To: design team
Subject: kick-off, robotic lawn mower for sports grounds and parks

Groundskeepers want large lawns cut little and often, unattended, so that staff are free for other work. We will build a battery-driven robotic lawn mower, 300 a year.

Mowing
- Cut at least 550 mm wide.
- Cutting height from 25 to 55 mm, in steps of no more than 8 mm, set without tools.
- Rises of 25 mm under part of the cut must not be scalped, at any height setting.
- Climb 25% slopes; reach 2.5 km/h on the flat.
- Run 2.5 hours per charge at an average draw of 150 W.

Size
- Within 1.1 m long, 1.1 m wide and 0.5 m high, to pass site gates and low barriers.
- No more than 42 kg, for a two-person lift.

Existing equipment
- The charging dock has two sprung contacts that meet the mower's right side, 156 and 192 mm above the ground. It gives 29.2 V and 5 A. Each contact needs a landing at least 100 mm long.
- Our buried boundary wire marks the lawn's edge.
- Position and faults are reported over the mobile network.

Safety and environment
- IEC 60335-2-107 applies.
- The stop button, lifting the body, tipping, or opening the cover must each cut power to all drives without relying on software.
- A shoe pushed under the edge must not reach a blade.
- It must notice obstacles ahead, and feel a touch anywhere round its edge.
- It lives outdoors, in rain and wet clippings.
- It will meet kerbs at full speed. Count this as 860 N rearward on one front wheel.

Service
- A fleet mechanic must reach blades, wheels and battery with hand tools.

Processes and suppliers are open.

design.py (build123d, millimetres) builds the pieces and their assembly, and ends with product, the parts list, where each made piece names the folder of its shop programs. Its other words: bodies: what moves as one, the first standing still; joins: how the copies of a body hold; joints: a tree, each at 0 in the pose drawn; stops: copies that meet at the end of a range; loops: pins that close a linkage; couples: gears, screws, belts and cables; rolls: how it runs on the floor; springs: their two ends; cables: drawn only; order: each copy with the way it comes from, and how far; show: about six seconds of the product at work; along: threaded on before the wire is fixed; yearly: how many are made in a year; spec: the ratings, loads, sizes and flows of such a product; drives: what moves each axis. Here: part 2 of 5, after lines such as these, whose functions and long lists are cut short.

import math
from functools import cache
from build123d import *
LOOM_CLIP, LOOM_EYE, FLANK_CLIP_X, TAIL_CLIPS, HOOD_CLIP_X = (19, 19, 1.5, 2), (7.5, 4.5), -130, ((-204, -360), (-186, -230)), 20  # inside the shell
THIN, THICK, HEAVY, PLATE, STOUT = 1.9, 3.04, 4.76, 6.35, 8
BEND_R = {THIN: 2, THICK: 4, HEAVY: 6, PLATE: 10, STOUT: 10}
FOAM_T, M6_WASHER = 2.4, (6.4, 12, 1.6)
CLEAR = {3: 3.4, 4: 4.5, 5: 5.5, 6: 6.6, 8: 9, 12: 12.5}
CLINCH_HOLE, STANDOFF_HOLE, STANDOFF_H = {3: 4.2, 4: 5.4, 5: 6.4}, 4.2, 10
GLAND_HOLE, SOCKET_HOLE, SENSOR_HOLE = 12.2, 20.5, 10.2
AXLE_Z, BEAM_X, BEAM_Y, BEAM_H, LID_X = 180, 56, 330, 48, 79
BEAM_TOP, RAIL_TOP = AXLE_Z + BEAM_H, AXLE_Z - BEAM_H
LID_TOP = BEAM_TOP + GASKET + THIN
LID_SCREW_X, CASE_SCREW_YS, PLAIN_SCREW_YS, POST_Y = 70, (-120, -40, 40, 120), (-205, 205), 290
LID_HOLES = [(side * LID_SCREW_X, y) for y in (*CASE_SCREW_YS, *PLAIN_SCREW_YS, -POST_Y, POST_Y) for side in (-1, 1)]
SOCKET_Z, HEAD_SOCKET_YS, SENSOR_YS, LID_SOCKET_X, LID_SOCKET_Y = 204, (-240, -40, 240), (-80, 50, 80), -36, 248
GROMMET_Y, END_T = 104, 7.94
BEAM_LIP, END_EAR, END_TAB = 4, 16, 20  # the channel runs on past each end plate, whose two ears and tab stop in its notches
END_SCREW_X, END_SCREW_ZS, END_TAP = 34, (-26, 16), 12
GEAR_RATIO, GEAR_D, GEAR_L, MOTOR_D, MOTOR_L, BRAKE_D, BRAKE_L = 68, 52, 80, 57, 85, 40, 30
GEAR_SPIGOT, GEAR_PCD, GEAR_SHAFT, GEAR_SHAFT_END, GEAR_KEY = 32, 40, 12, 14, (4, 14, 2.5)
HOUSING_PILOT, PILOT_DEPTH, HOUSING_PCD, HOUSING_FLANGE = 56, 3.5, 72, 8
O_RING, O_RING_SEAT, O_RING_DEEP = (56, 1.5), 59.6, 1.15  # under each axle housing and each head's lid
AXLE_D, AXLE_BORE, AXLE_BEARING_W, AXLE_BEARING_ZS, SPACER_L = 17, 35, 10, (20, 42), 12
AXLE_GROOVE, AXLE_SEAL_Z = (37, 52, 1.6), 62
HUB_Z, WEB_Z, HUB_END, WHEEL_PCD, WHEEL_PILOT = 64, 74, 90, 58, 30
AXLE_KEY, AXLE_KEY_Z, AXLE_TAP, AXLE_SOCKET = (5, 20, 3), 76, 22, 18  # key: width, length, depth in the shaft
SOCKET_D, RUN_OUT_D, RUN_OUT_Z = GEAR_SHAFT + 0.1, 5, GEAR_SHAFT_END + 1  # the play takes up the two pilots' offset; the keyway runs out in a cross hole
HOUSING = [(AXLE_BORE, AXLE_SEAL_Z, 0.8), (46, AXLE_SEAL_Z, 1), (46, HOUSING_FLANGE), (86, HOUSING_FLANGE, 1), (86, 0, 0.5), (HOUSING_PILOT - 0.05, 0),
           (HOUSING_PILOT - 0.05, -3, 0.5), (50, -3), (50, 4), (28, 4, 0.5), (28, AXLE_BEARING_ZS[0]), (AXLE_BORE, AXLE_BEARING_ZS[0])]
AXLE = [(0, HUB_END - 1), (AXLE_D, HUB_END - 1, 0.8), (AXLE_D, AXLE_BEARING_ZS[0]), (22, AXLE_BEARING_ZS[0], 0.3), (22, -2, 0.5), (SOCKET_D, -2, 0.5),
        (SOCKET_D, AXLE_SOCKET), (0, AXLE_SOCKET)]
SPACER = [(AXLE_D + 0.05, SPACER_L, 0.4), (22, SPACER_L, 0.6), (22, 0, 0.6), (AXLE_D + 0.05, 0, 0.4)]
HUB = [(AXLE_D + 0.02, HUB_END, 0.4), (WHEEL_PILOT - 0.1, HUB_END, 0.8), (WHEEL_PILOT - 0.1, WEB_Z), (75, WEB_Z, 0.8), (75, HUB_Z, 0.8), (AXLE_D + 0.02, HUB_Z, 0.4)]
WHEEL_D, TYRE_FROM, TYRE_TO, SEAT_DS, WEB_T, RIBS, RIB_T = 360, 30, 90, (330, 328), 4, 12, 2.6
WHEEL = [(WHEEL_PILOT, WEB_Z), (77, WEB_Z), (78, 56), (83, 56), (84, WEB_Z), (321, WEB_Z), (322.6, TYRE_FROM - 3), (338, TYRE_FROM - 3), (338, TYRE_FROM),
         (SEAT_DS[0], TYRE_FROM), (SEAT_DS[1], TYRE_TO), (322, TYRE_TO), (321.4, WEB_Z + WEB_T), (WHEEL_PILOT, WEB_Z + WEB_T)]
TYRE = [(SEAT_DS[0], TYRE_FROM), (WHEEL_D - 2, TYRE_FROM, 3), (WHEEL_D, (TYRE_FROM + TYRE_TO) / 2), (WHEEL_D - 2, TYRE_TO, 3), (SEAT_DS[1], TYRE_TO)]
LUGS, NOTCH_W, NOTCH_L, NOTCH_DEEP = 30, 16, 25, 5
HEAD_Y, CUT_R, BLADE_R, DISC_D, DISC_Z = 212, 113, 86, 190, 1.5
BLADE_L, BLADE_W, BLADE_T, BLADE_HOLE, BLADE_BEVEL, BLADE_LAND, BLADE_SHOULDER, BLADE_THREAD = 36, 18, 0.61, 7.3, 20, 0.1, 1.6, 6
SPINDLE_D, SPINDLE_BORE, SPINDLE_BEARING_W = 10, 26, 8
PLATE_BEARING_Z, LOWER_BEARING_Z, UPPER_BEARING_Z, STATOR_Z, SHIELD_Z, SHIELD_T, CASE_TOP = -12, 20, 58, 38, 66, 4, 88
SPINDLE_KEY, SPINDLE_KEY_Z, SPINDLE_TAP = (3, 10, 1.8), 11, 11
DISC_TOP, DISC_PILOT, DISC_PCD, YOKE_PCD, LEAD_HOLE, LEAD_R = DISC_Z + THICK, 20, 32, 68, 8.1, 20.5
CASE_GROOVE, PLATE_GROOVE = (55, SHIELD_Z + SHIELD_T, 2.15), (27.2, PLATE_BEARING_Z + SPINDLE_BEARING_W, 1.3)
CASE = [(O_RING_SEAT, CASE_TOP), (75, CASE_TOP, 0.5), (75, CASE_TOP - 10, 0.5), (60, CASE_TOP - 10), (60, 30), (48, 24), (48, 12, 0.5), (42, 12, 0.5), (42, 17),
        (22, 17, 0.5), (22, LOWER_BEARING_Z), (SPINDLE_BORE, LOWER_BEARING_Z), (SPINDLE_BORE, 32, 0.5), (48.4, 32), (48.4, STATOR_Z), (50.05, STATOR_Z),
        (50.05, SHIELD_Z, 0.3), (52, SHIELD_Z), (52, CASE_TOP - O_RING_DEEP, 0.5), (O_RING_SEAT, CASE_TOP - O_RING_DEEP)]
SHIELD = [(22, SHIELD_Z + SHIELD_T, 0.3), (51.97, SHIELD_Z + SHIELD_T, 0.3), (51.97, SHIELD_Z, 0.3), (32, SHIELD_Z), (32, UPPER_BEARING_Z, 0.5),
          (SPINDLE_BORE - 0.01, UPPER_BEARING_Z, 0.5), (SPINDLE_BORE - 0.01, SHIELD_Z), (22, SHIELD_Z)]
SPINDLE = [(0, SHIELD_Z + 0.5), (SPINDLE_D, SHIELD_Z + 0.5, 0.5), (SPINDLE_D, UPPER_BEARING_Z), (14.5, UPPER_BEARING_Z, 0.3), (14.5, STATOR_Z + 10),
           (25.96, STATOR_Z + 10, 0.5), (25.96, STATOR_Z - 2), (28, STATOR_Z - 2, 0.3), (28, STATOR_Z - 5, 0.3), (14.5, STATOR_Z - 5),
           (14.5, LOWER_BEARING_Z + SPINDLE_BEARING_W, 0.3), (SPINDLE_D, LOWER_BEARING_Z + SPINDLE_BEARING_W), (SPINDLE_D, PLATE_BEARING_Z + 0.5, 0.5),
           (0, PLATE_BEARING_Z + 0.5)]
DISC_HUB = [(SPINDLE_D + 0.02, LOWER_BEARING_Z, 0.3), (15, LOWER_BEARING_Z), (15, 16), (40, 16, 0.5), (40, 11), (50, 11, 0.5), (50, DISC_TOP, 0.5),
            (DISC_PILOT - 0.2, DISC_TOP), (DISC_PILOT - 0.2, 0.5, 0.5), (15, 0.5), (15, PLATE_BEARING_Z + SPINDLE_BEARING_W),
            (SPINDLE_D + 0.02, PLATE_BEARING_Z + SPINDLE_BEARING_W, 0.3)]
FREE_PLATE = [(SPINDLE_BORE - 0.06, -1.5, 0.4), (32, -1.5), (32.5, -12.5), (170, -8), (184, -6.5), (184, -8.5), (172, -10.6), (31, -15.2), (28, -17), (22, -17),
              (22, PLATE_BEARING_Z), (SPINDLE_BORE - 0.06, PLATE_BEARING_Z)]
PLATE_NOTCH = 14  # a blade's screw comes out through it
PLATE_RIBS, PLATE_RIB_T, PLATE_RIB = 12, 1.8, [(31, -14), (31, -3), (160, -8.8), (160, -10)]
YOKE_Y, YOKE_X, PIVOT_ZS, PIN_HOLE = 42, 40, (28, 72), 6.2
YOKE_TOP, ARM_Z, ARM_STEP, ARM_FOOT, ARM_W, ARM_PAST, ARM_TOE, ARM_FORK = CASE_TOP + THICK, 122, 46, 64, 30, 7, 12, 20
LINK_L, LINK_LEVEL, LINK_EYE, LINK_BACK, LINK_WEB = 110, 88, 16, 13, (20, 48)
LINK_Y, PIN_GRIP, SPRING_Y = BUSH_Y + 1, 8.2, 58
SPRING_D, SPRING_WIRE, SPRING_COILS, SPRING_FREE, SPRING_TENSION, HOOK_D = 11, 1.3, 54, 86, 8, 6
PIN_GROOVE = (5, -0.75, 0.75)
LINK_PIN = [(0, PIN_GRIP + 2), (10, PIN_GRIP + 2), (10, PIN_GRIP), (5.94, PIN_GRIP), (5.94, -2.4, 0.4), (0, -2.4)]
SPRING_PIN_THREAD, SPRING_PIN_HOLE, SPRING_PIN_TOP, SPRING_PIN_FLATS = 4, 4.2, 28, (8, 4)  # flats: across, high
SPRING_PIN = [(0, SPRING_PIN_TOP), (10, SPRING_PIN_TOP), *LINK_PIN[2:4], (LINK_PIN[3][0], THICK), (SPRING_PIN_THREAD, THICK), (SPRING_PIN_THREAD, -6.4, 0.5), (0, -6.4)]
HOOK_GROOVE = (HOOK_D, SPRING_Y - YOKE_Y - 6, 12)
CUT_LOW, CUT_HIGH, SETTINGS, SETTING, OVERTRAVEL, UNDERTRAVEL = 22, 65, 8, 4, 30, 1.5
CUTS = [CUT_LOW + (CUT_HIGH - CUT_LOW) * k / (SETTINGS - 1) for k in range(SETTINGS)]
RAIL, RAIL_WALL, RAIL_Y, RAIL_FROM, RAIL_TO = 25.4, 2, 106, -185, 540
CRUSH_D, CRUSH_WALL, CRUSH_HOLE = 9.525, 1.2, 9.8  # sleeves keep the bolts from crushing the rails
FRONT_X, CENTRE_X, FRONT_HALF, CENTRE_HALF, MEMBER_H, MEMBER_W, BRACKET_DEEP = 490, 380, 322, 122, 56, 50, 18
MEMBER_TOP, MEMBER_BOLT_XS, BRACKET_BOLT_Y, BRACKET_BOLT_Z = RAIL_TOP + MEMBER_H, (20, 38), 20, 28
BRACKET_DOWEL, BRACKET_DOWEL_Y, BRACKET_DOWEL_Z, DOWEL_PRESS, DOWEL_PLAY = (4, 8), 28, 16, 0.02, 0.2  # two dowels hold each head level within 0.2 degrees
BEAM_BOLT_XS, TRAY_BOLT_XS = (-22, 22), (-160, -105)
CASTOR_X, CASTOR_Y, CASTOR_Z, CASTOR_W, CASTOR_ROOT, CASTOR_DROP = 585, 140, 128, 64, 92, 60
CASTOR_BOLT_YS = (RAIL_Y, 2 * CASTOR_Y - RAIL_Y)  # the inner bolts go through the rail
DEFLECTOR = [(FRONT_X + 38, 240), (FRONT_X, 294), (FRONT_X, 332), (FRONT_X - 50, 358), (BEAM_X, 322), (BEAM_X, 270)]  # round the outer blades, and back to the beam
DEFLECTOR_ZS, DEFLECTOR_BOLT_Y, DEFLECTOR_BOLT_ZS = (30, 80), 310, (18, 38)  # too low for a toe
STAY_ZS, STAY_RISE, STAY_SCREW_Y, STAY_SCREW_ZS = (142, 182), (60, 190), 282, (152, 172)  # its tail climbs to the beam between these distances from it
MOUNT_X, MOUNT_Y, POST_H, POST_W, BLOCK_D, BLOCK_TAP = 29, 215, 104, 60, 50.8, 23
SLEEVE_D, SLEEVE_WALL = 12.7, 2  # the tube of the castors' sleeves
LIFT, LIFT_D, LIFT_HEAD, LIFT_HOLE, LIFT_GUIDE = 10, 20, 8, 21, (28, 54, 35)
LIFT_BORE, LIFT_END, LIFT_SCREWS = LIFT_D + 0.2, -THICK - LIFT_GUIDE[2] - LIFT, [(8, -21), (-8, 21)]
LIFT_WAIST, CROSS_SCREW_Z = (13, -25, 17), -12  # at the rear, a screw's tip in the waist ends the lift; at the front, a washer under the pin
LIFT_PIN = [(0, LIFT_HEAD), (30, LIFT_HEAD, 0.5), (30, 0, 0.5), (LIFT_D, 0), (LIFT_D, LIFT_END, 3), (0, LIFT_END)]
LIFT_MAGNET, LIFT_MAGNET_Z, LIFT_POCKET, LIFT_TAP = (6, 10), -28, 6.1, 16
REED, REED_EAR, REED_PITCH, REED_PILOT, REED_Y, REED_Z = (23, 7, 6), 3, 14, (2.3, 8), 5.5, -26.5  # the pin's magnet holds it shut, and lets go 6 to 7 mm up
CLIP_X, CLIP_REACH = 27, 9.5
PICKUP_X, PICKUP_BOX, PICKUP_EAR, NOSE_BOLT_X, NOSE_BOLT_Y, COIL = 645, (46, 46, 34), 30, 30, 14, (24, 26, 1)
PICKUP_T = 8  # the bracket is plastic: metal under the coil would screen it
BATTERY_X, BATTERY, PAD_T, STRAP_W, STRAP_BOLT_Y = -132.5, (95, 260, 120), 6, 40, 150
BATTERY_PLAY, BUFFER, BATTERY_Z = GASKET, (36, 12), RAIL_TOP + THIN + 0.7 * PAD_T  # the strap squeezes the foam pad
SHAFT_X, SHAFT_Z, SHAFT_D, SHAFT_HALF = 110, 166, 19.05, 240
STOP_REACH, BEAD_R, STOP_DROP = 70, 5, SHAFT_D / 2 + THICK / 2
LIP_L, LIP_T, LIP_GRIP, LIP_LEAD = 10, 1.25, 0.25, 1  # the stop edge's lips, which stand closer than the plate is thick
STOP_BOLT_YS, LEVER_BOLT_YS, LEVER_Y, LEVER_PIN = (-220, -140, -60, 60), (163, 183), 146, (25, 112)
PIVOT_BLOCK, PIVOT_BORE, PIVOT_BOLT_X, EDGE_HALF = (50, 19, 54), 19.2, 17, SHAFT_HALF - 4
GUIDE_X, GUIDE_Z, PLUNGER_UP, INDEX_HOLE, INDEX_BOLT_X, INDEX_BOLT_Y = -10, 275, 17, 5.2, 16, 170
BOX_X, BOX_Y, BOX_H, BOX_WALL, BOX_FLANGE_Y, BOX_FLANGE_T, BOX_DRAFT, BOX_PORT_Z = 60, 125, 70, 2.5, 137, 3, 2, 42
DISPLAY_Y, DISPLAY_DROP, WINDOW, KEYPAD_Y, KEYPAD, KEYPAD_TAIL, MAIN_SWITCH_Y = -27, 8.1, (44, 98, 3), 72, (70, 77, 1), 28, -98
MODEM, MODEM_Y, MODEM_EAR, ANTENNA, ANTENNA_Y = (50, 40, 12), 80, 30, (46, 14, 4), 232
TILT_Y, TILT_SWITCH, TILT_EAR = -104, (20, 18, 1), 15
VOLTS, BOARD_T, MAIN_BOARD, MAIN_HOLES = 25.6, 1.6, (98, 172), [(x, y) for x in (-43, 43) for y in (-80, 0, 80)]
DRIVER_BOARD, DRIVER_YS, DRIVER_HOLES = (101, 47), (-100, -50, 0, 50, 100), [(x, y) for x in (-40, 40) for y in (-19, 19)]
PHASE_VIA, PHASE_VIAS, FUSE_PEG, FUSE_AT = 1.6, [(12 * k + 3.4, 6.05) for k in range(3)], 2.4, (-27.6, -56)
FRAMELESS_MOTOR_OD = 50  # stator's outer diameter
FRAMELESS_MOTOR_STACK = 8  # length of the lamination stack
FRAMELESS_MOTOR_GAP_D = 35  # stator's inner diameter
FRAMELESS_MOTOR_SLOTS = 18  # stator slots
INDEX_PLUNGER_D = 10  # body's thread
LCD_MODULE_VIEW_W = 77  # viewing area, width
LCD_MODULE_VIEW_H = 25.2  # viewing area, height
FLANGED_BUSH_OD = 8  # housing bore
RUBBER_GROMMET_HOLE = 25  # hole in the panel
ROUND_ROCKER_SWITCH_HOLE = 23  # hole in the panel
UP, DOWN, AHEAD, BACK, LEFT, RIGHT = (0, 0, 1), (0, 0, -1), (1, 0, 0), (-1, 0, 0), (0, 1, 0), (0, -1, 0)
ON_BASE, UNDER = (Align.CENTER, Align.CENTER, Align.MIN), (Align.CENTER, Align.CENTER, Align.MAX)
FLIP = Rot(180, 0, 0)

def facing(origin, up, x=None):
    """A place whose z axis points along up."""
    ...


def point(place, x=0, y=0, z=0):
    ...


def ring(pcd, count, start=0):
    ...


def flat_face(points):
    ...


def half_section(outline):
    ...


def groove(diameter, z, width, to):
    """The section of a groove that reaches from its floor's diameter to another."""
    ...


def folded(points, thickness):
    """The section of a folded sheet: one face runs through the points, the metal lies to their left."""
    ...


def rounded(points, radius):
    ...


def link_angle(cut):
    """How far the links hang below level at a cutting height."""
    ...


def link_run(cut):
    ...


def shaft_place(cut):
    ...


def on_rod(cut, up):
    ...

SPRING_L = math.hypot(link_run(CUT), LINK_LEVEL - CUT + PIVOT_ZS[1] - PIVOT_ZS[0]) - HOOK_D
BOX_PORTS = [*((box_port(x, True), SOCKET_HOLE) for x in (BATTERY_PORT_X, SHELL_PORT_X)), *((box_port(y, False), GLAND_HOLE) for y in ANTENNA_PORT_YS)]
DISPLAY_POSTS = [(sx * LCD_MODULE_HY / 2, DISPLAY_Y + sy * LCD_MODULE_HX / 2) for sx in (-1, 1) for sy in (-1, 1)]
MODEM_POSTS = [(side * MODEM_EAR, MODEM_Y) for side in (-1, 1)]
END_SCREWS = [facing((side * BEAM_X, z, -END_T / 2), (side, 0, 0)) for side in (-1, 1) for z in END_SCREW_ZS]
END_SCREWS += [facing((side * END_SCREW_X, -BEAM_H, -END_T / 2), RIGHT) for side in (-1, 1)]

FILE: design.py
def make_end_plate():
    """Bedded in adhesive sealant and screwed, so that no weld pulls its seats out of true."""
    with BuildPart() as plate:
        with BuildSketch() as outline:
            with Locations((0, THICK / 2)):
                Rectangle(2 * (BEAM_X - THICK) - 0.2, 2 * BEAM_H - THICK)
            fillet(outline.vertices().group_by(Axis.Y)[0], BEND_R[THICK] + 0.5)
            with Locations((0, BEAM_H - END_EAR / 2)):
                Rectangle(2 * LID_X, END_EAR)
            Rectangle(END_TAB, 2 * BEAM_H)
        extrude(amount=-END_T)
        CounterBoreHole(GEAR_SPIGOT / 2, HOUSING_PILOT / 2, PILOT_DEPTH)
        Hole(O_RING_SEAT / 2, O_RING_DEEP)
        with Locations(*ring(GEAR_PCD, 4, 45)):
            Hole(CLEAR[5] / 2)
        with Locations(*ring(HOUSING_PCD, 6)):
            Hole(5 / 2)  # M5
        with Locations(*END_SCREWS):
            Hole(4 / 2, THICK + END_TAP)  # M4
    return plate.part


def make_beam_lid():
    with BuildPart() as lid:
        with BuildSketch():
            RectangleRounded(2 * LID_X, 2 * BEAM_Y, 4)
        extrude(amount=THIN)
        for spots, diameter in ((LID_HOLES, CLEAR[5]), (MAIN_HOLES, STANDOFF_HOLE), ([(0, GROMMET_Y)], RUBBER_GROMMET_HOLE),
                                ([(GUIDE_X + side * INDEX_BOLT_X, INDEX_BOLT_Y) for side in (-1, 1)], CLINCH_HOLE[5]),
                                ([(LID_SOCKET_X, side * LID_SOCKET_Y) for side in (-1, 1)], SENSOR_HOLE), ([(side * TILT_EAR, TILT_Y) for side in (-1, 1)], CLINCH_HOLE[3])):
            with Locations(*spots):
                Hole(diameter / 2)
    return lid.part


def gasket(half_y, inner_y, holes):
    with BuildPart() as seal:
        with BuildSketch():
            RectangleRounded(2 * LID_X, 2 * half_y, 4)
            RectangleRounded(2 * BEAM_X, 2 * inner_y, 6, mode=Mode.SUBTRACT)
            with Locations(*holes):
                Circle(M6_WASHER[1] / 2, mode=Mode.SUBTRACT)
        extrude(amount=FOAM_T)
    return seal.part


def make_beam_gasket():
    return gasket(BEAM_Y, BEAM_Y - 8, LID_HOLES)


def make_case_gasket():
    return gasket(BOX_FLANGE_Y, BOX_Y - BOX_WALL, [hole for hole in LID_HOLES if hole[1] in CASE_SCREW_YS])


RAIL_HOLE_XS = [*TRAY_BOLT_XS, *BEAM_BOLT_XS, SHAFT_X - PIVOT_BOLT_X, SHAFT_X + PIVOT_BOLT_X, *(member + x for member in (CENTRE_X, FRONT_X) for x in MEMBER_BOLT_XS)]


def make_rail():
    with BuildPart() as rail:
        with BuildSketch(Plane.YZ.offset(RAIL_FROM)):
            Rectangle(RAIL, RAIL)
            Rectangle(RAIL - 2 * RAIL_WALL, RAIL - 2 * RAIL_WALL, mode=Mode.SUBTRACT)
        extrude(amount=RAIL_TO - RAIL_FROM)
        with Locations(*[(x, 0) for x in RAIL_HOLE_XS]):
            Hole(CLEAR[6] / 2)
            Cylinder(CRUSH_HOLE / 2, RAIL / 2, align=ON_BASE, mode=Mode.SUBTRACT)
    return rail.part


def make_rail_sleeve():
    return sleeve(CRUSH_D, CRUSH_WALL, RAIL - RAIL_WALL)


def member_holes(front):
    """A cross member's holes: (place, diameter)."""
    low, high = (lambda x, y: Pos(x, y, 0)), (lambda x, y: Pos(x, y, MEMBER_H))
    web = lambda y, z: facing((0, y, z), AHEAD)
    holes = [(high(CLIP_X, y - CLIP_REACH), CLINCH_HOLE[4]) for y in (SENSOR_YS[1:2] if front else SENSOR_YS)]
    for side in (-1, 1):
        for y in (-HEAD_Y, HEAD_Y) if front else (0,):
            holes += [(web(y + side * BRACKET_BOLT_Y, BRACKET_BOLT_Z), CLEAR[6]), (web(y + side * BRACKET_DOWEL_Y, BRACKET_DOWEL_Z), BRACKET_DOWEL[0] + DOWEL_PLAY)]
        if front:
            holes += [(web(side * DEFLECTOR_BOLT_Y, z), CLEAR[6]) for z in DEFLECTOR_BOLT_ZS]
            holes += [(flange(x, side * y), CLEAR[6]) for x in MEMBER_BOLT_XS for y in CASTOR_BOLT_YS for flange in (low, high)]
            holes += [(high(MOUNT_X + x, side * MOUNT_Y + y), CLEAR[5]) for x, y in LIFT_SCREWS]
            holes += [(high(MOUNT_X, side * MOUNT_Y), LIFT_HOLE), (low(MOUNT_X, side * MOUNT_Y), 26), (low(NOSE_BOLT_X, side * NOSE_BOLT_Y), CLEAR[6])]
        else:
            holes += [(low(x, side * RAIL_Y), CLEAR[6]) for x in MEMBER_BOLT_XS]
    return holes


def cross_member(half, front):
    with BuildPart() as member:
        extrude(Plane.XZ * folded([(MEMBER_W, MEMBER_H), (0, MEMBER_H), (0, 0), (MEMBER_W, 0)], THICK), amount=half, both=True)
        chamfer(member.edges().filter_by(Axis.Z).group_by(Axis.X)[-1], 38 if front else 4)
        for place, diameter in member_holes(front):
            with Locations(place):
                Hole(diameter / 2, THICK + 1)
    return member.part


def make_front_member():
    return cross_member(FRONT_HALF, True)


def make_centre_member():
    return cross_member(CENTRE_HALF, False)


def on_bracket(y, z):
    """A place on the face of a head's bracket that lies on the cross member, by its height above the rails."""
    return facing((BRACKET_DEEP, y, RAIL_TOP + z - LINK_LEVEL - PIVOT_ZS[0]), AHEAD)


BRACKET_DOWELS = [on_bracket(side * BRACKET_DOWEL_Y, BRACKET_DOWEL_Z) for side in (-1, 1)]


def make_head_bracket():
    """Its origin lies between the lower pivots. The lower link's web ends the head's rise under the ears, and the upper link's ends its fall on top of them."""
    side, pitch, tip = YOKE_Y + THICK, PIVOT_ZS[1] - PIVOT_ZS[0], -LINK_WEB[0] - 8
    top, bottom = (math.radians(link_angle(cut)) for cut in (CUT_HIGH + OVERTRAVEL, CUT_LOW - UNDERTRAVEL))
    lug = LINK_BACK / math.cos(top) + tip * math.tan(top)
    ramp_ends = [(x, pitch + (LINK_BACK - THIN) / math.cos(bottom) + x * math.tan(bottom)) for x in (tip - 1, -10)]
    with BuildPart() as bracket:
        extrude(Pos(0, 0, -10) * folded([(tip, -side), (BRACKET_DEEP, -side), (BRACKET_DEEP, side), (tip, side)], THICK), amount=pitch + 22, dir=UP)
        for waste in ([(-10, -11), (-10, lug), (tip - 1, lug), (tip - 1, -11)], [*ramp_ends, (-10, pitch + 13), (tip - 1, pitch + 13)]):
            extrude(Plane.XZ * flat_face(waste), amount=side + 1, both=True, mode=Mode.SUBTRACT)
        with Locations(facing((0, 0, 0), LEFT)):
            Hole(PIN_HOLE / 2)
        for way, hole in ((RIGHT, PIN_HOLE), (LEFT, SPRING_PIN_HOLE)):
            with Locations(facing(Vector(0, 0, pitch) + Vector(way) * side, way)):
                Hole(hole / 2, 2 * THICK)
        with Locations(*[on_bracket(y, BRACKET_BOLT_Z) for y in (-BRACKET_BOLT_Y, BRACKET_BOLT_Y)]):
            Hole(CLEAR[6] / 2, 2 * THICK)
        with Locations(*BRACKET_DOWELS):
            Hole((BRACKET_DOWEL[0] - DOWEL_PRESS) / 2, 2 * THICK)
    return bracket.part


CASTOR_HOLES = [(FRONT_X - CASTOR_X + x, y - CASTOR_Y) for x in MEMBER_BOLT_XS for y in CASTOR_BOLT_YS]


def make_castor_bracket():
    """It widens toward its root, where a kerb bends it most."""
    root, high, bend = FRONT_X - CASTOR_X, MEMBER_TOP - CASTOR_Z, BEND_R[STOUT]
    with BuildPart() as bracket:
        extrude(Plane.XZ * folded([(root + 8, high), (root + CASTOR_DROP, high), (root + CASTOR_DROP, 0), (27, 0)], STOUT), amount=CASTOR_ROOT / 2, both=True)
        for side in (-1, 1):
            waste = [(CASTOR_W / 2, 0), (CASTOR_W / 2, STOUT + bend), (CASTOR_ROOT / 2, high - bend), (CASTOR_ROOT / 2, 0)]
            extrude(Plane.YZ * flat_face([(side * y, z) for y, z in waste]), amount=-root, both=True, mode=Mode.SUBTRACT)
        fillet(bracket.edges().filter_by(Axis.Z).group_by(Axis.X)[-1], 22)
        Hole(CLEAR[12] / 2)
        with Locations(*CASTOR_HOLES):
            Hole(CLEAR[6] / 2)
    return bracket.part


def sleeve(diameter, wall, length):
    with BuildPart() as tube:
        Cylinder(diameter / 2, length, align=ON_BASE)
        Hole(diameter / 2 - wall)
    return tube.part


def make_castor_sleeve():
    """Stands between the front member's flanges, so that both carry the castor."""
    return sleeve(SLEEVE_D, SLEEVE_WALL, MEMBER_H - 2 * THICK)


def make_left_deflector():
    """A foot guard that is held at both ends. Its origin is the mower's."""
    (low, high), (tail_low, tail_high), (near, far) = DEFLECTOR_ZS, STAY_ZS, STAY_RISE
    along = Vector(DEFLECTOR[3]) - Vector(DEFLECTOR[4])
    flank = Plane(DEFLECTOR[4], along, along.cross(Vector(UP)))
    with BuildPart() as deflector:
        extrude(Pos(0, 0, low) * folded(DEFLECTOR, PLATE), amount=tail_high - low, dir=UP)
        for waste in ([(-20, low), (far, low), (near, tail_low), (-20, tail_low)], [(near + 25, tail_high), (far + 15, high), (FRONT_X, high), (FRONT_X, tail_high)]):
            extrude(flank * flat_face(waste), amount=BEAM_Y, both=True, mode=Mode.SUBTRACT)
        with BuildSketch(Plane.YZ.offset(FRONT_X)) as leg:
            with Locations((DEFLECTOR_BOLT_Y, low)):
                Rectangle(2 * (FRONT_HALF - DEFLECTOR_BOLT_Y), MEMBER_TOP - 7 - low, align=(Align.CENTER, Align.MIN))
            fillet(leg.vertices().group_by(Axis.Y)[-1], 5)
            with Locations(*[(DEFLECTOR_BOLT_Y, RAIL_TOP + z) for z in DEFLECTOR_BOLT_ZS]):
                Circle(CLEAR[6] / 2, mode=Mode.SUBTRACT)
        extrude(amount=-PLATE)
        with Locations(*[facing((BEAM_X, STAY_SCREW_Y, z), BACK) for z in STAY_SCREW_ZS]):
            Hole(CLEAR[5] / 2, 2 * PLATE)
    return deflector.part


def make_right_deflector():
    left = make_left_deflector()
    with BuildPart() as deflector:
        add(left)
        mirror(about=Plane.XZ, mode=Mode.REPLACE)
    return deflector.part


def make_rear_post():
    with BuildPart() as post:
        extrude(Plane.XZ * folded([(-LID_X, 0), (1 - BEAM_X, 0), (-26, POST_H), (26, POST_H), (BEAM_X - 1, 0), (LID_X, 0)], THICK), amount=POST_W / 2, both=True)
        Hole(LIFT_HOLE / 2, 2 * POST_H)
        with Locations((-LID_SCREW_X, 0), (LID_SCREW_X, 0), *LIFT_SCREWS):
            Hole(CLEAR[5] / 2, 2 * POST_H)
    return post.part


REED_PLACE = facing((LIFT_GUIDE[0] / 2, REED_Y, REED_Z), AHEAD, DOWN)
REED_HOLES = [Pos(side * REED_PITCH / 2, REED[1], 0) for side in (-1, 1)]
CROSS_HOLES = [facing((0, side * LIFT_GUIDE[1] / 2, CROSS_SCREW_Z), (0, side, 0)) for side in (-1, 1)]


def make_lift_guide():
    """It hangs under the sheet, in whose top its origin lies."""
    with BuildPart() as guide:
        with BuildSketch(Plane.XY.offset(-THICK)):
            RectangleRounded(*LIFT_GUIDE[:2], 2)
        extrude(amount=-LIFT_GUIDE[2])
        with Locations((0, 0, -THICK)):
            CounterSinkHole(LIFT_BORE / 2, LIFT_HOLE / 2, counter_sink_angle=90)
        with Locations(*[(x, y, -THICK) for x, y in LIFT_SCREWS]):
            Hole(5 / 2, LIFT_TAP)  # M5
        with Locations(CROSS_HOLES[0]):
            Hole(6 / 2)  # M6, from both sides
        with Locations(*[REED_PLACE * hole for hole in REED_HOLES]):
            Hole(REED_PILOT[0] / 2, REED_PILOT[1])  # for 2.9 tapping screws
    return guide.part


def make_lift_pin():
    with BuildPart() as pin:
        revolve(half_section(LIFT_PIN), Axis.Z)
        revolve(groove(*LIFT_WAIST, LIFT_D + 1), Axis.Z, mode=Mode.SUBTRACT)
        with Locations((0, 0, LIFT_HEAD)):
            Hole(8 / 2, BLOCK_TAP)  # M8
        with Locations(Pos(0, 0, LIFT_END) * FLIP):
            CounterBoreHole(LIFT_POCKET / 2, 8 / 2, LIFT_TAP, LIFT_MAGNET_Z + LIFT_MAGNET[1] - LIFT_END)  # M8, and the magnet's pocket above it
    return pin.part


def make_pickup_bracket():
    """Its origin lies under the pickup."""
    root, (long, wide, _) = FRONT_X - PICKUP_X, PICKUP_BOX
    with BuildPart() as bracket:
        with BuildSketch():
            Polygon((root + 14, -26), (-long, -26), (-long / 2 - 4, -PICKUP_EAR - 8), (long / 2 + 4, -PICKUP_EAR - 8), (long / 2 + 4, PICKUP_EAR + 8),
                    (-long / 2 - 4, PICKUP_EAR + 8), (-long, 26), (root + 14, 26), align=None)
            fillet(vertices(), 6)
        extrude(amount=PICKUP_T)
        with Locations(*[(root + NOSE_BOLT_X, side * NOSE_BOLT_Y) for side in (-1, 1)]):
            Hole(CLEAR[6] / 2)
        with Locations((0, -PICKUP_EAR), (0, PICKUP_EAR)):
            Hole(4 / 2)  # M4
    return bracket.part


PICKUP_PORT = facing((-PICKUP_BOX[0] / 2, 0, 16), BACK)


def make_pickup_box():
    long, wide, high = PICKUP_BOX
    with BuildPart() as box:
        Box(long, wide, high, align=ON_BASE)
        fillet(box.edges().filter_by(Axis.Z) + box.edges().group_by(Axis.Z)[-1], 5)
        with BuildSketch():
            SlotCenterToCenter(2 * PICKUP_EAR, 14, rotation=90)
        extrude(amount=4)
        with BuildSketch():
            RectangleRounded(long - 5, wide - 5, 3)
        extrude(amount=high - 2.5, mode=Mode.SUBTRACT)
        with Locations((0, -PICKUP_EAR), (0, PICKUP_EAR)):
            Hole(CLEAR[4] / 2)
        with Locations(PICKUP_PORT):
            Hole(GLAND_HOLE / 2, 4)
    return box.part


def make_battery_tray():
    side = BATTERY[0] / 2 + THIN + BATTERY_PLAY
    with BuildPart() as tray:
        extrude(Plane.XZ * folded([(-side, 24), (-side, 0), (side, 0), (side, 24)], THIN), amount=STRAP_BOLT_Y + 14, both=True)
        chamfer(tray.edges().filter_by(Axis.X).group_by(Axis.Z)[-1], 14)
        with Locations(*[(x - BATTERY_X, y) for x in TRAY_BOLT_XS for y in (-RAIL_Y, RAIL_Y)]):
            Hole(CLEAR[6] / 2)
        with Locations((0, -STRAP_BOLT_Y), (0, STRAP_BOLT_Y)):
            Hole(CLINCH_HOLE[5] / 2)
    return tray.part


def make_battery_pad():
    with BuildPart() as pad:
        with BuildSketch():
            RectangleRounded(BATTERY[0] - 5, BATTERY[1] - 6, 6)
            RectangleRounded(BATTERY[0] - 45, BATTERY[1] - 90, 10, mode=Mode.SUBTRACT)
            with Locations(*[(x - BATTERY_X, y) for x in TRAY_BOLT_XS for y in (-RAIL_Y, RAIL_Y)]):
                Circle(7, mode=Mode.SUBTRACT)
        extrude(amount=PAD_T)
    return pad.part


def make_battery_buffer():
    """Takes up the play at each side of the battery."""
    with BuildPart() as buffer:
        with BuildSketch():
            RectangleRounded(*BUFFER, 2)
        extrude(amount=FOAM_T)
    return buffer.part


def make_battery_strap():
    side, high, foot = BATTERY[1] / 2 + BATTERY_PLAY, BATTERY_Z + BATTERY[2] - RAIL_TOP - THIN, STRAP_BOLT_Y + 10
    with BuildPart() as strap:
        extrude(Plane.YZ * folded([(-foot, 0), (-side, 0), (-side, high), (side, high), (side, 0), (foot, 0)], THIN), amount=STRAP_W / 2, both=True)
        with Locations((0, -STRAP_BOLT_Y), (0, STRAP_BOLT_Y)):
            Hole(CLEAR[5] / 2)
    return strap.part


# The wheel drives


def keyway(shaft, key, z):
    """A DIN 6885 A keyway in the +x side of a shaft: its floor."""
    width, length, depth = key
    with BuildSketch(Plane((shaft / 2 - depth, 0, z), UP, AHEAD)) as floor:
        SlotOverall(length, width)
    return floor.sketch


def hub_keyway(shaft, key):
    """How far the hub's keyway reaches from the axis."""
    return shaft / 2 + key[0] - key[2] + 0.3


def make_axle_housing():
    with BuildPart() as housing:
        revolve(half_section(HOUSING), Axis.Z)
        revolve(groove(*AXLE_GROOVE, AXLE_BORE - 1), Axis.Z, mode=Mode.SUBTRACT)  # DIN 472
        with Locations(*ring(HOUSING_PCD, 6)):
            Hole(CLEAR[5] / 2)
    return housing.part


def make_stub_axle():
    with BuildPart() as axle:
        revolve(half_section(AXLE), Axis.Z)
        extrude(keyway(AXLE_D, AXLE_KEY, AXLE_KEY_Z), amount=AXLE_KEY[0], mode=Mode.SUBTRACT)
        Box(hub_keyway(GEAR_SHAFT, GEAR_KEY), GEAR_KEY[0], 2 * RUN_OUT_Z, align=(Align.MIN, Align.CENTER, Align.CENTER), mode=Mode.SUBTRACT)  # takes the gearbox's key
        with Locations(facing((AXLE_D, 0, RUN_OUT_Z), AHEAD)):
            Hole(RUN_OUT_D / 2, AXLE_D)
        with Locations((0, 0, HUB_END - 1)):
            Hole(8 / 2, AXLE_TAP)  # M8
    return axle.part


def make_axle_spacer():
    with BuildPart() as spacer:
        revolve(half_section(SPACER), Axis.Z)
    return spacer.part


def make_wheel_hub():
    with BuildPart() as hub:
        revolve(half_section(HUB), Axis.Z)
        Box(hub_keyway(AXLE_D, AXLE_KEY), AXLE_KEY[0], 4 * HUB_END, align=(Align.MIN, Align.CENTER, Align.CENTER), mode=Mode.SUBTRACT)
        with Locations(*ring(WHEEL_PCD, 4, 45)):
            Hole(6 / 2, 2 * HUB_END)  # M6
    return hub.part


def make_wheel():
    with BuildPart() as wheel:
        revolve(half_section(WHEEL), Axis.Z)
        for face, depth, start in ((WEB_Z, -22, 41), (WEB_Z + WEB_T, 9, 44)):
            with BuildSketch(Plane.XY.offset(face)):
                with PolarLocations((start + 162.4) / 2, RIBS):
                    Rectangle(162.4 - start, RIB_T)
            extrude(amount=depth, taper=0.8)
        with Locations(*ring(WHEEL_PCD, 4, 45)):
            Hole(CLEAR[6] / 2)
    return wheel.part


def make_tyre():
    floor = WHEEL_D / 2 - NOTCH_DEEP
    with BuildPart() as tyre:
        revolve(half_section(TYRE), Axis.Z)
        for face, way, start in ((TYRE_FROM, 1, 0), (TYRE_TO, -1, 180 / LUGS)):
            with BuildSketch(Plane.XY.offset(face)):
                with PolarLocations(floor + NOTCH_DEEP, LUGS, start_angle=start):
                    Rectangle(2 * NOTCH_DEEP, NOTCH_W)
            extrude(amount=way * NOTCH_L, taper=1.5, mode=Mode.SUBTRACT)
    return tyre.part


# The cutting heads
YOKE_HOLES = ring(YOKE_PCD, 4, 45)
LEAD_HOLES = [ring(2 * LEAD_R, 1, angle)[0] for angle in (0, 190)]


def make_head_case():
    with BuildPart() as case:
        revolve(half_section(CASE), Axis.Z)
        revolve(groove(*CASE_GROOVE, 51), Axis.Z, mode=Mode.SUBTRACT)  # DIN 472
        with Locations(*YOKE_HOLES):
            Hole(4 / 2, 2 * CASE_TOP)  # M4
    return case.part


def make_bearing_shield():
    with BuildPart() as shield:
        revolve(half_section(SHIELD), Axis.Z)
        with Locations(*LEAD_HOLES):
            Hole(LEAD_HOLE / 2, 2 * CASE_TOP)
    return shield.part


def make_spindle():
    with BuildPart() as spindle:
        revolve(half_section(SPINDLE), Axis.Z)
        extrude(keyway(SPINDLE_D, SPINDLE_KEY, SPINDLE_KEY_Z), amount=SPINDLE_KEY[0], mode=Mode.SUBTRACT)
        with Locations((0, 0, PLATE_BEARING_Z + 0.5)):
            Hole(5 / 2, SPINDLE_TAP)  # M5
    return spindle.part


def make_disc_hub():
    with BuildPart() as hub:
        revolve(half_section(DISC_HUB), Axis.Z)
        Box(hub_keyway(SPINDLE_D, SPINDLE_KEY), SPINDLE_KEY[0], 60, align=(Align.MIN, Align.CENTER, Align.CENTER), mode=Mode.SUBTRACT)
        with Locations(*ring(DISC_PCD, 3, 60)):
            Hole(4 / 2)  # M4
    return hub.part


def make_cutting_disc():
    with BuildPart() as disc:
        Cylinder(DISC_D / 2, THICK, align=ON_BASE)
        for spots, diameter in (([(0, 0)], DISC_PILOT), (ring(DISC_PCD, 3, 60), CLEAR[4]), (ring(2 * BLADE_R, 3), CLINCH_HOLE[4])):
            with Locations(*spots):
                Hole(diameter / 2)
    return disc.part


def make_blade():
    """Its origin is the pivot; both long edges are ground, so the disc may turn either way."""
    tip, run = CUT_R - BLADE_R, (BLADE_T - BLADE_LAND) / math.tan(math.radians(BLADE_BEVEL))
    with BuildPart() as blade:
        with BuildSketch(Plane.YZ.offset(tip - BLADE_L)):
            Polygon((0, 0), (BLADE_W / 2, 0), (BLADE_W / 2, BLADE_LAND), (BLADE_W / 2 - run, BLADE_T), (0, BLADE_T), align=None)
            mirror(about=Plane.YZ)
        extrude(amount=BLADE_L)
        Hole(BLADE_HOLE / 2)
    return blade.part


def free_plate_moulding(outline):
    with BuildPart() as plate:
        revolve(half_section(outline), Axis.Z)
        with BuildPart():
            with BuildSketch(Plane.XY.offset(PLATE_RIB[0][1])):
                with PolarLocations(BLADE_R / 2 + 5, PLATE_RIBS, start_angle=180 / PLATE_RIBS):
                    Rectangle(BLADE_R - 10, PLATE_RIB_T)
            extrude(amount=-PLATE_BEARING_Z, taper=1)
            revolve(half_section(PLATE_RIB), Axis.Z, mode=Mode.INTERSECT)
        with BuildSketch():
            with PolarLocations(BLADE_R + PLATE_NOTCH / 2, 2, start_angle=90):
                SlotCenterToCenter(PLATE_NOTCH, PLATE_NOTCH)
        extrude(amount=PLATE_BEARING_Z, mode=Mode.SUBTRACT)
    return plate.part


def make_free_plate():
    with BuildPart() as plate:
        add(free_plate_moulding(FREE_PLATE))
        revolve(groove(*PLATE_GROOVE, SPINDLE_BORE - 1), Axis.Z, mode=Mode.SUBTRACT)  # DIN 472
    return plate.part


def make_head_yoke():
    """The case's lid, whose legs carry the links."""
    side, low = YOKE_Y + THICK, PIVOT_ZS[0] - 10
    with BuildPart() as yoke:
        extrude(Plane.YZ * folded([(side, low), (side, YOKE_TOP), (-side, YOKE_TOP), (-side, low)], THICK), amount=YOKE_X, both=True)
        for way in (-1, 1):
            extrude(Plane.XZ * flat_face([(way * YOKE_X, PIVOT_ZS[1] + 3), (way * 11, low), (way * YOKE_X, low)]), amount=side + 1, both=True, mode=Mode.SUBTRACT)
        with Locations(facing((0, 0, PIVOT_ZS[1]), LEFT)):
            Hole(PIN_HOLE / 2)
        for way, hole in ((RIGHT, PIN_HOLE), (LEFT, SPRING_PIN_HOLE)):
            with Locations(facing(Vector(0, 0, PIVOT_ZS[0]) + Vector(way) * side, way)):
                Hole(hole / 2, 2 * THICK)
        with Locations(*YOKE_HOLES):
            Hole(CLEAR[4] / 2, 2 * YOKE_TOP)
        Hole(GLAND_HOLE / 2, 2 * YOKE_TOP)
    return yoke.part

def stop_arm(member_x):
    """Reaches back from the yoke to the stop plate, and a little past it at the lowest cut. Its forked foot bears on the yoke well ahead of its screws."""
    end = point(shaft_place(CUT_LOW), STOP_REACH, 0, -STOP_DROP).X - ARM_PAST - (member_x - BRACKET_DEEP - link_run(CUT_LOW))
    end, neck = round(end), -ARM_STEP - 12
    with BuildPart() as arm:
        extrude(Plane.XZ * folded([(end, ARM_Z), (-ARM_STEP - HEAVY, ARM_Z), (-ARM_STEP - HEAVY, YOKE_TOP), (ARM_TOE, YOKE_TOP)], HEAVY), amount=ARM_FOOT / 2, both=True)
        with BuildSketch(Plane.XY.offset(YOKE_TOP)):
            with Locations((ARM_TOE, 0)):
                SlotCenterToCenter(2 * ARM_TOE, ARM_FORK)  # round the gland
        extrude(amount=HEAVY, mode=Mode.SUBTRACT)
        for side in (-1, 1):
            extrude(flat_face([(neck, side * ARM_FOOT / 2), (end, side * ARM_W / 2), (end, side * ARM_FOOT / 2)]), amount=2 * ARM_Z, dir=UP, mode=Mode.SUBTRACT)
        with Locations(*YOKE_HOLES[1:3]):
            Hole(CLEAR[4] / 2, 2 * ARM_Z)
    return arm.part


def make_long_stop_arm():
    return stop_arm(FRONT_X)


def make_short_stop_arm():
    return stop_arm(CENTRE_X)


def make_link():
    """Its origin lies between the eyes at the frame; the head's eyes are at -x."""
    side = LINK_Y + THIN
    with BuildPart() as link:
        extrude(Plane.YZ.offset(-LINK_WEB[1]) * folded([(side, 0), (side, LINK_BACK), (-side, LINK_BACK), (-side, 0)], THIN), amount=LINK_WEB[1] - LINK_WEB[0], dir=AHEAD)
        with BuildSketch(Plane.XZ.offset(LINK_Y), Plane.XZ.offset(-side)):
            with Locations((-LINK_L / 2, 0)):
                SlotCenterToCenter(LINK_L, LINK_EYE)
            with Locations((0, 0), (-LINK_L, 0)):
                Circle(FLANGED_BUSH_OD / 2, mode=Mode.SUBTRACT)
        extrude(amount=THIN)
    return link.part


def make_link_pin():
    with BuildPart() as pin:
        revolve(half_section(LINK_PIN), Axis.Z)
        revolve(groove(*PIN_GROOVE, 7), Axis.Z, mode=Mode.SUBTRACT)  # DIN 6799
    return pin.part


def make_spring_pin():
    across, high = SPRING_PIN_FLATS
    with BuildPart() as pin:
        revolve(half_section(SPRING_PIN), Axis.Z)
        revolve(groove(*HOOK_GROOVE, 11), Axis.Z, mode=Mode.SUBTRACT)
        with BuildSketch(Plane.XY.offset(SPRING_PIN_TOP)):
            with Locations((0, -across), (0, across)):
                Rectangle(across, across)  # flats for a spanner
        extrude(amount=-high, mode=Mode.SUBTRACT)
    return pin.part


def make_balance_spring():
    """Drawn between its pins; the hooks reach round them, 12 further"""
    with BuildPart() as spring:
        Cylinder(SPRING_D / 2, SPRING_L, align=ON_BASE)
        Hole(SPRING_D / 2 - SPRING_WIRE, 2 * SPRING_L)
    return spring.part


# The height setting, about the shaft's axis
SHAFT_BOLT_YS = STOP_BOLT_YS + LEVER_BOLT_YS


def make_height_shaft():
    with BuildPart() as shaft:
        with BuildSketch(Plane.XZ):
            Circle(SHAFT_D / 2)
        extrude(amount=SHAFT_HALF, both=True)
        with Locations(*[(0, y) for y in SHAFT_BOLT_YS]):
            Hole(CLEAR[5] / 2)
    return shaft.part


def make_stop_plate():
    with BuildPart() as plate:
        with BuildSketch():
            with Locations((-10, 0)):
                RectangleRounded(STOP_REACH + 10, 2 * SHAFT_HALF, 3, align=(Align.MIN, Align.CENTER))
            with Locations((0, -RAIL_Y), (0, RAIL_Y)):
                RectangleRounded(PIVOT_BLOCK[0] + 22, PIVOT_BLOCK[1] + 1, 2, mode=Mode.SUBTRACT)  # the notches keep the shaft between its blocks
            with Locations(*[(0, y) for y in SHAFT_BOLT_YS]):
                Circle(CLEAR[5] / 2, mode=Mode.SUBTRACT)
        extrude(amount=THICK)
    return plate.part


def stop_edge_outline():
    """A push-on nylon bead for the arms to slide on. Its two lips clip over the plate's edge, and let it grow along the plate; the bead's middle is that edge."""
    bead = [(BEAD_R * math.cos(math.radians(a)), BEAD_R * math.sin(math.radians(a))) for a in range(0, 141, 10)]
    jaw, slot = THICK / 2 - LIP_GRIP, THICK / 2 + 0.05
    half = [*bead, (-LIP_L, jaw + LIP_T), (-LIP_L, jaw + LIP_LEAD / 2), (LIP_LEAD - LIP_L, jaw), (-LIP_L / 2, slot), (0, slot)]
    return half + [(x, -z) for x, z in half[:0:-1]]


def make_stop_edge():
    with BuildPart() as edge:
        extrude(Plane.XZ * flat_face(stop_edge_outline()), amount=EDGE_HALF, both=True)
    return edge.part


def make_pivot_block():
    """Its origin is the shaft's axis, which runs along its z."""
    long, thick, high = PIVOT_BLOCK
    with BuildPart() as block:
        with BuildSketch():
            with Locations((0, RAIL_TOP - SHAFT_Z)):
                RectangleRounded(long, high, 2, align=(Align.CENTER, Align.MIN))
        extrude(amount=thick / 2, both=True)
        Hole(PIVOT_BORE / 2)
        with Locations(*[facing((side * PIVOT_BOLT_X, 0, 0), LEFT) for side in (-1, 1)]):
            Hole(CLEAR[6] / 2)
    return block.part


def make_height_lever():
    (x, z), foot = LEVER_PIN, SHAFT_D / 2
    with BuildPart() as lever:
        extrude(Plane.YZ * folded([(LEVER_Y, foot + 12), (LEVER_Y, foot), (LEVER_BOLT_YS[1] + 9, foot)], THICK), amount=12, both=True)
        with BuildSketch(Plane.XZ.offset(-LEVER_Y)):
            with BuildLine():
                Polyline((x - 9, z), (-12, foot + 12), (12, foot + 12), (x + 9, z))
                ThreePointArc((x + 9, z), (x, z + 9), (x - 9, z))
            make_face()
            with Locations((x, z)):
                Circle(PIN_HOLE / 2, mode=Mode.SUBTRACT)
        extrude(amount=THICK, dir=LEFT)
        with Locations(*[(0, y) for y in LEVER_BOLT_YS]):
            Hole(CLEAR[5] / 2)
    return lever.part


def make_height_rod():
    """Flat, with its eye at the origin: one hole for each cutting height, and a slot whose ends are the stops."""
    far, near, slot = on_rod(CUT_LOW, 0)[0], on_rod(CUT_HIGH, 0)[0], FLANGED_BUSH_OD + 0.3
    high = PLUNGER_UP + 10
    with BuildPart() as rod:
        with BuildSketch():
            add(rounded([(10, -10), (10, 10), (near + 45, 10), (near + 15, high), (far - 50, high), (far - 50, -10)], 9))
            Circle(FLANGED_BUSH_OD / 2, mode=Mode.SUBTRACT)
            with Locations(((far + near) / 2, 0)):
                SlotOverall(near - far + FLANGED_BUSH_OD, slot, mode=Mode.SUBTRACT)
            with Locations(*[on_rod(cut, PLUNGER_UP) for cut in CUTS]):
                Circle(INDEX_HOLE / 2, mode=Mode.SUBTRACT)
            with Locations((far - 31, (high - 10) / 2)):
                Circle(12, mode=Mode.SUBTRACT)  # for a finger
        extrude(amount=THIN)
    return rod.part


def make_index_bracket():
    """Its origin lies on the lid, in the face that guides the rod."""
    pin = GUIDE_Z - LID_TOP
    with BuildPart() as bracket:
        extrude(Plane.YZ * folded([(0, pin + PLUNGER_UP + 13), (0, 0), (INDEX_BOLT_Y - LEVER_Y + 10, 0)], THICK), amount=INDEX_BOLT_X + 10, both=True)
        chamfer(bracket.edges().filter_by(Axis.Y).group_by(Axis.Z)[-1], 12)
        for z, diameter in ((pin, PIN_HOLE), (pin + PLUNGER_UP, INDEX_PLUNGER_D)):  # the upper hole is tapped M10 x 1
            with Locations(facing((0, 0, z), LEFT)):
                Hole(diameter / 2)
        with Locations(*[(side * INDEX_BOLT_X, INDEX_BOLT_Y - LEVER_Y) for side in (-1, 1)]):
            Hole(CLEAR[5] / 2)
    return bracket.part


# The control case and the boards


def control_case_moulding():
    ceiling = BOX_H - BOX_WALL
    with BuildPart() as case:
        with BuildSketch():
            RectangleRounded(2 * BOX_X, 2 * BOX_Y, 10)
        extrude(amount=BOX_H, taper=BOX_DRAFT)
        fillet(case.edges().group_by(Axis.Z)[-1], BOX_WALL + 1.5)
        with BuildSketch():
            RectangleRounded(2 * LID_X, 2 * BOX_FLANGE_Y, 4)
        extrude(amount=BOX_FLANGE_T)
        with BuildPart(mode=Mode.SUBTRACT) as room:
            with BuildSketch():
                RectangleRounded(2 * (BOX_X - BOX_WALL), 2 * (BOX_Y - BOX_WALL), 10 - BOX_WALL)
            extrude(amount=ceiling, taper=BOX_DRAFT)
            fillet(room.edges().group_by(Axis.Z)[-1], 1.5)
        with Locations(*[(x, y, ceiling) for x, y in DISPLAY_POSTS + MODEM_POSTS]):
            Cone(2.8, 3, DISPLAY_DROP, align=UNDER)
        with Locations(*[(x, y, ceiling - DISPLAY_DROP) for x, y in DISPLAY_POSTS + MODEM_POSTS]):
            Cylinder(1.15, DISPLAY_DROP + 0.5, align=ON_BASE, mode=Mode.SUBTRACT)  # for 2.9 tapping screws
        with BuildSketch(Plane.XY.offset(ceiling)):
            with Locations((0, DISPLAY_Y)):
                RectangleRounded(LCD_MODULE_VIEW_H + 3, LCD_MODULE_VIEW_W + 3, 2)
            with Locations((0, KEYPAD_Y - KEYPAD_TAIL)):
                SlotOverall(24, 5)  # for the keypad's tail
            with Locations((0, MAIN_SWITCH_Y)):
                Circle(ROUND_ROCKER_SWITCH_HOLE / 2)
        extrude(amount=BOX_WALL, mode=Mode.SUBTRACT)
        with Locations(*[hole for hole in LID_HOLES if hole[1] in CASE_SCREW_YS]):
            Hole(CLEAR[5] / 2)
    return case.part


def make_control_case():
    moulding = control_case_moulding()
    with BuildPart() as case:
        add(moulding)
        for place, diameter in BOX_PORTS:
            with Locations(place):
                Hole(diameter / 2, 2 * BOX_WALL)
    return case.part


def make_window():
    with BuildPart() as window:
        with BuildSketch():
            RectangleRounded(*WINDOW[:2], 4)
        extrude(amount=WINDOW[2])
    return window.part


def board(size, holes, diameter, spots):
    with BuildPart() as laminate:
        Box(*size, BOARD_T, align=ON_BASE)
        with Locations(*holes):
            Hole(3.2 / 2)
        with Locations(*spots):
            Hole(diameter / 2)
    return laminate.part


def make_main_board():
    return board(MAIN_BOARD, MAIN_HOLES, FUSE_PEG, [FUSE_AT])


def make_driver_board():
    return board(DRIVER_BOARD, DRIVER_HOLES, PHASE_VIA, PHASE_VIAS)


# Bought units


def make_gearbox_case():
    with BuildPart() as case:
        revolve(half_section([(GEAR_SHAFT + 0.1, 3 - END_T), (GEAR_SPIGOT - 0.04, 3 - END_T, 0.4), (GEAR_SPIGOT - 0.04, -END_T), (GEAR_D, -END_T, 0.5),
                              (GEAR_D, -END_T - GEAR_L), (44, -END_T - GEAR_L), (44, -END_T - 22), (GEAR_SHAFT + 0.1, -END_T - 22)]), Axis.Z)
        with Locations(*[(x, y, -END_T) for x, y in ring(GEAR_PCD, 4, 45)]):
            Hole(5 / 2, 10)  # M5
    return case.part


def make_gearbox_output():
    """The keyed shaft, with the three planet stages as one drum."""
    with BuildPart() as output:
        revolve(half_section([(0, GEAR_SHAFT_END), (GEAR_SHAFT - 0.02, GEAR_SHAFT_END, 0.5), (GEAR_SHAFT - 0.02, -END_T - 22.1), (43, -END_T - 22.1),
                              (43, 0.1 - END_T - GEAR_L), (9, 0.1 - END_T - GEAR_L), (9, 14 - END_T - GEAR_L), (0, 14 - END_T - GEAR_L)]), Axis.Z)
        extrude(keyway(GEAR_SHAFT, (GEAR_KEY[0] - 0.02, *GEAR_KEY[1:]), GEAR_SHAFT_END - 8.5), amount=GEAR_KEY[0])
    return output.part


MOTOR_FACE = -END_T - GEAR_L


def make_wheel_motor_stator():
    """Its narrower end is the brake."""
    with BuildPart() as stator:
        revolve(half_section([(8.1, MOTOR_FACE), (MOTOR_D, MOTOR_FACE, 1), (MOTOR_D, MOTOR_FACE - MOTOR_L, 2), (BRAKE_D, MOTOR_FACE - MOTOR_L),
                              (BRAKE_D, MOTOR_FACE - MOTOR_L - BRAKE_L, 1), (0, MOTOR_FACE - MOTOR_L - BRAKE_L), (0, MOTOR_FACE - MOTOR_L + 4),
                              (8.1, MOTOR_FACE - MOTOR_L + 4), (8.1, MOTOR_FACE - MOTOR_L + 16), (29, MOTOR_FACE - MOTOR_L + 16), (29, MOTOR_FACE - 12),
                              (8.1, MOTOR_FACE - 12)]), Axis.Z)
    return stator.part


def make_wheel_motor_rotor():
    with BuildPart() as rotor:
        revolve(half_section([(0, MOTOR_FACE + 12), (8, MOTOR_FACE + 12, 0.5), (8, MOTOR_FACE - 12.1), (28, MOTOR_FACE - 12.1), (28, MOTOR_FACE - MOTOR_L + 16.1),
                              (8, MOTOR_FACE - MOTOR_L + 16.1), (8, MOTOR_FACE - MOTOR_L + 6), (0, MOTOR_FACE - MOTOR_L + 6)]), Axis.Z)
    return rotor.part


BATTERY_OUTLET = (32, -BATTERY[1] / 2, BATTERY[2] - 22)


def make_battery():
    with BuildPart() as battery:
        Box(*BATTERY, align=ON_BASE)
        fillet(battery.edges(), 5)
        with Locations(facing(BATTERY_OUTLET, RIGHT)):
            Cone(8, 6, 14, align=ON_BASE)
    return battery.part


def make_modem():
    with BuildPart() as modem:
        Box(*MODEM, align=UNDER)
        Box(2 * MODEM_EAR + 10, 12, 2, align=UNDER)
        with Locations((-MODEM_EAR, 0), (MODEM_EAR, 0)):
            Hole(1.6)
    return modem.part


def puck(diameter, height, edge):
    with BuildPart() as body:
        revolve(half_section([(0, 0), (diameter, 0), (diameter, height, edge), (0, height)]), Axis.Z)
    return body.part


def slab(long, wide, high, radius):
    with BuildPart() as body:
        with BuildSketch():
            RectangleRounded(long, wide, radius)
        extrude(amount=high)
    return body.part


def make_loom_clip():
    """The cables run along its y."""
    wide, high = LOOM_EYE
    with BuildPart() as clip:
        add(slab(*LOOM_CLIP))
        with BuildSketch(Plane.XZ):
            with Locations((0, LOOM_CLIP[2] + high / 2)):
                RectangleRounded(wide + 2.4, high + 2.4, 2.2)
                RectangleRounded(wide, high, 1, mode=Mode.SUBTRACT)
        extrude(amount=3, both=True)
    return clip.part


def make_keypad():
    with BuildPart() as keypad:
        add(slab(*KEYPAD, 4))
        with BuildSketch(Plane.XY.offset(KEYPAD[2])):
            with GridLocations(16, 17.5, 4, 4):
                RectangleRounded(12, 13, 2)
        extrude(amount=0.5)
    return keypad.part


def make_socket():
    with BuildPart() as socket:
        revolve(half_section([(0, -16), (14, -16), (14, -11), (20, -11), (20, 0), (26, 0), (26, 3), (20, 3), (20, 14), (15, 14), (15, 4), (0, 4)]), Axis.Z)
        with Locations((0, 7.5, 4)):
            Box(2, 2.4, 10, align=ON_BASE)  # the key
    return socket.part


def make_plug():
    with BuildPart() as plug:
        revolve(half_section([(0, 4), (14.8, 4), (14.8, 14), (20, 14), (20, 4), (25, 4, 0.8), (25, 20, 0.8), (19, 20), (19, 38), (13, 46), (0, 46)]), Axis.Z)
        with Locations((0, 7, 4)):
            Box(2.3, 1.9, 10, align=ON_BASE, mode=Mode.SUBTRACT)
    return plug.part


def make_sensor_socket():
    with BuildPart() as socket:
        revolve(half_section([(0, -12), (10, -12, 0.4), (10, 0), (13, 0), (13, 3, 0.4), (8, 3), (8, -4), (0, -4)]), Axis.Z)
    return socket.part


def make_sensor_plug():
    with BuildPart() as plug:
        revolve(half_section([(0, -3.5), (8, -3.5, 0.4), (8, 3), (10, 3), (10, 28), (6, 36), (0, 36)]), Axis.Z)
    return plug.part


def make_reed_switch():
    """The contact lies along its x, and its lead leaves at -x."""
    long, wide, high = REED
    with BuildPart() as reed:
        Box(long, wide, high, align=ON_BASE)
        with Locations((0, wide)):
            Box(long, wide, REED_EAR, align=ON_BASE)
        with Locations(*REED_HOLES):
            Hole(3.2 / 2)
    return reed.part


def make_tilt_switch():
    with BuildPart() as switch:
        add(puck(*TILT_SWITCH))
        with BuildSketch():
            SlotCenterToCenter(2 * TILT_EAR, 8)
        extrude(amount=2)
        with Locations((-TILT_EAR, 0), (TILT_EAR, 0)):
            Hole(CLEAR[3] / 2)
    return switch.part


# Standard parts
PITCH = {3: 0.5, 4: 0.7, 5: 0.8, 6: 1, 8: 1.25}


def screw(d, length, head, socket, depth):
    """A screw whose head has the turned outline given, from the shank up."""
    tip = 0.6 * PITCH[round(d)]
    with BuildPart() as body:
        revolve(half_section([(0, -length), (d, -length, tip), *head, (0, head[-1][1])]), Axis.Z)
        with BuildSketch(Plane.XY.offset(head[-1][1])):
            RegularPolygon(socket / 2, 6, major_radius=False)
        extrude(amount=-depth, mode=Mode.SUBTRACT)
    return body.part


def cap_screw(d, length):
    rim, socket = {4: (7, 3), 5: (8.5, 4), 6: (10, 5), 8: (13, 6)}[d]
    return screw(d, length, [(d, 0), (rim, 0), (rim, d, d / 12)], socket, 0.55 * d)


def button_screw(d, length):
    rim, socket = {3: (5.7, 2), 4: (7.6, 2.5), 5: (9.5, 3), 6: (10.5, 4), 8: (14, 5)}[d]
    return screw(d, length, [(d, 0), (rim, 0), (rim, 0.08 * d), (0.88 * rim, 0.25 * d), (0.68 * rim, 0.44 * d), (0.45 * rim, 0.55 * d)], socket, 0.35 * d)


def countersunk_screw(length):
    return screw(4, length, [(4, -2.48), (8.96, 0)], 2.5, 1.8)


def tapping_screw(length):
    return screw(2.9, length, [(2.9, 0), (5.5, 0), (5.5, 2.4, 0.9)], 2, 1.3)


def make_blade_screw():
    return screw(4, BLADE_SHOULDER + BLADE_THREAD, [(4, -BLADE_SHOULDER), (7, -BLADE_SHOULDER), (7, 0), (12, 0), (12, 2.5, 1)], 2.5, 2)


def hex_nut(d, flats, high, collar=0):
    with BuildPart() as nut:
        with BuildSketch():
            RegularPolygon(flats / 2, 6, major_radius=False)
        extrude(amount=high)
        if collar:
            with Locations((0, 0, high)):
                Cone(0.47 * flats, 0.4 * flats, collar, align=ON_BASE)
        Hole(d / 2)
    return nut.part


def lock_nut(d):
    return hex_nut(d, *{4: (7, 3.2, 1.8), 5: (8, 4.7, 1.5), 6: (10, 5.2, 1.8), 8: (13, 6.8, 2.4), 12: (18, 10.8, 3.6)}[d])


def turned(outline):
    with BuildPart() as body:
        revolve(half_section(outline), Axis.Z)
    return body.part


def washer(bore, outside, thickness):
    return turned([(bore, 0), (outside, 0), (outside, thickness), (bore, thickness)])


def dowel(d, length):
    return turned([(0, 0), (d, 0, d / 10), (d, length, d / 10), (0, length)])


def clinch_nut(d):
    rim, high = {3: (6.3, 1.5), 4: (7.9, 2), 5: (8.7, 2)}[d]
    return turned([(d, -0.9), (CLINCH_HOLE[d], -0.9), (CLINCH_HOLE[d], 0), (rim, 0), (rim, high), (d, high)])


def bearing_rings(bore, outside, width, between):
    inner = turned([(bore, 0, 0.3), (between, 0), (between, width), (bore, width, 0.3)])
    return inner, turned([(between + 0.4, 0), (outside, 0, 0.3), (outside, width, 0.3), (between + 0.4, width)])


def make_gland(bore):
    d, flats, high = 12, 15, 22
    with BuildPart() as body:
        revolve(half_section([(bore, -8), (d, -8, 0.5), (d, 5.5), (1.12 * flats, 5.5), (1.12 * flats, high, 2.4), (bore, high)]), Axis.Z)
        add(hex_nut(bore, flats, 3.5))
    return body.part


def parallel_key(key):
    with BuildPart() as body:
        with BuildSketch():
            SlotOverall(key[1], key[0])
        extrude(amount=key[0])
    return body.part


def make_e_clip():
    with BuildPart() as clip:
        with BuildSketch():
            Circle(5.5)
            Circle(2.5, mode=Mode.SUBTRACT)
            Rectangle(6, 4.1, align=(Align.MIN, Align.CENTER), mode=Mode.SUBTRACT)
        extrude(amount=0.7)
    return clip.part


def make_o_ring():
    with BuildPart() as seal:
        Torus(sum(O_RING) / 2, O_RING[1] / 2)
    return seal.part


def make_frameless_motor_stack():
    with BuildPart() as stack:
        with Locations((0, 0, FRAMELESS_MOTOR_STACK / 2)):
            Cylinder(FRAMELESS_MOTOR_OD / 2, FRAMELESS_MOTOR_STACK)
            Cylinder(FRAMELESS_MOTOR_GAP_D / 2, FRAMELESS_MOTOR_STACK, mode=Mode.SUBTRACT)
        with Locations((0, 0, FRAMELESS_MOTOR_STACK / 2)):
            with PolarLocations(FRAMELESS_MOTOR_GAP_D / 2, FRAMELESS_MOTOR_SLOTS):
                Box(2.4, 1.2, FRAMELESS_MOTOR_STACK, mode=Mode.SUBTRACT)  # slot mouths between the teeth
    return stack.part
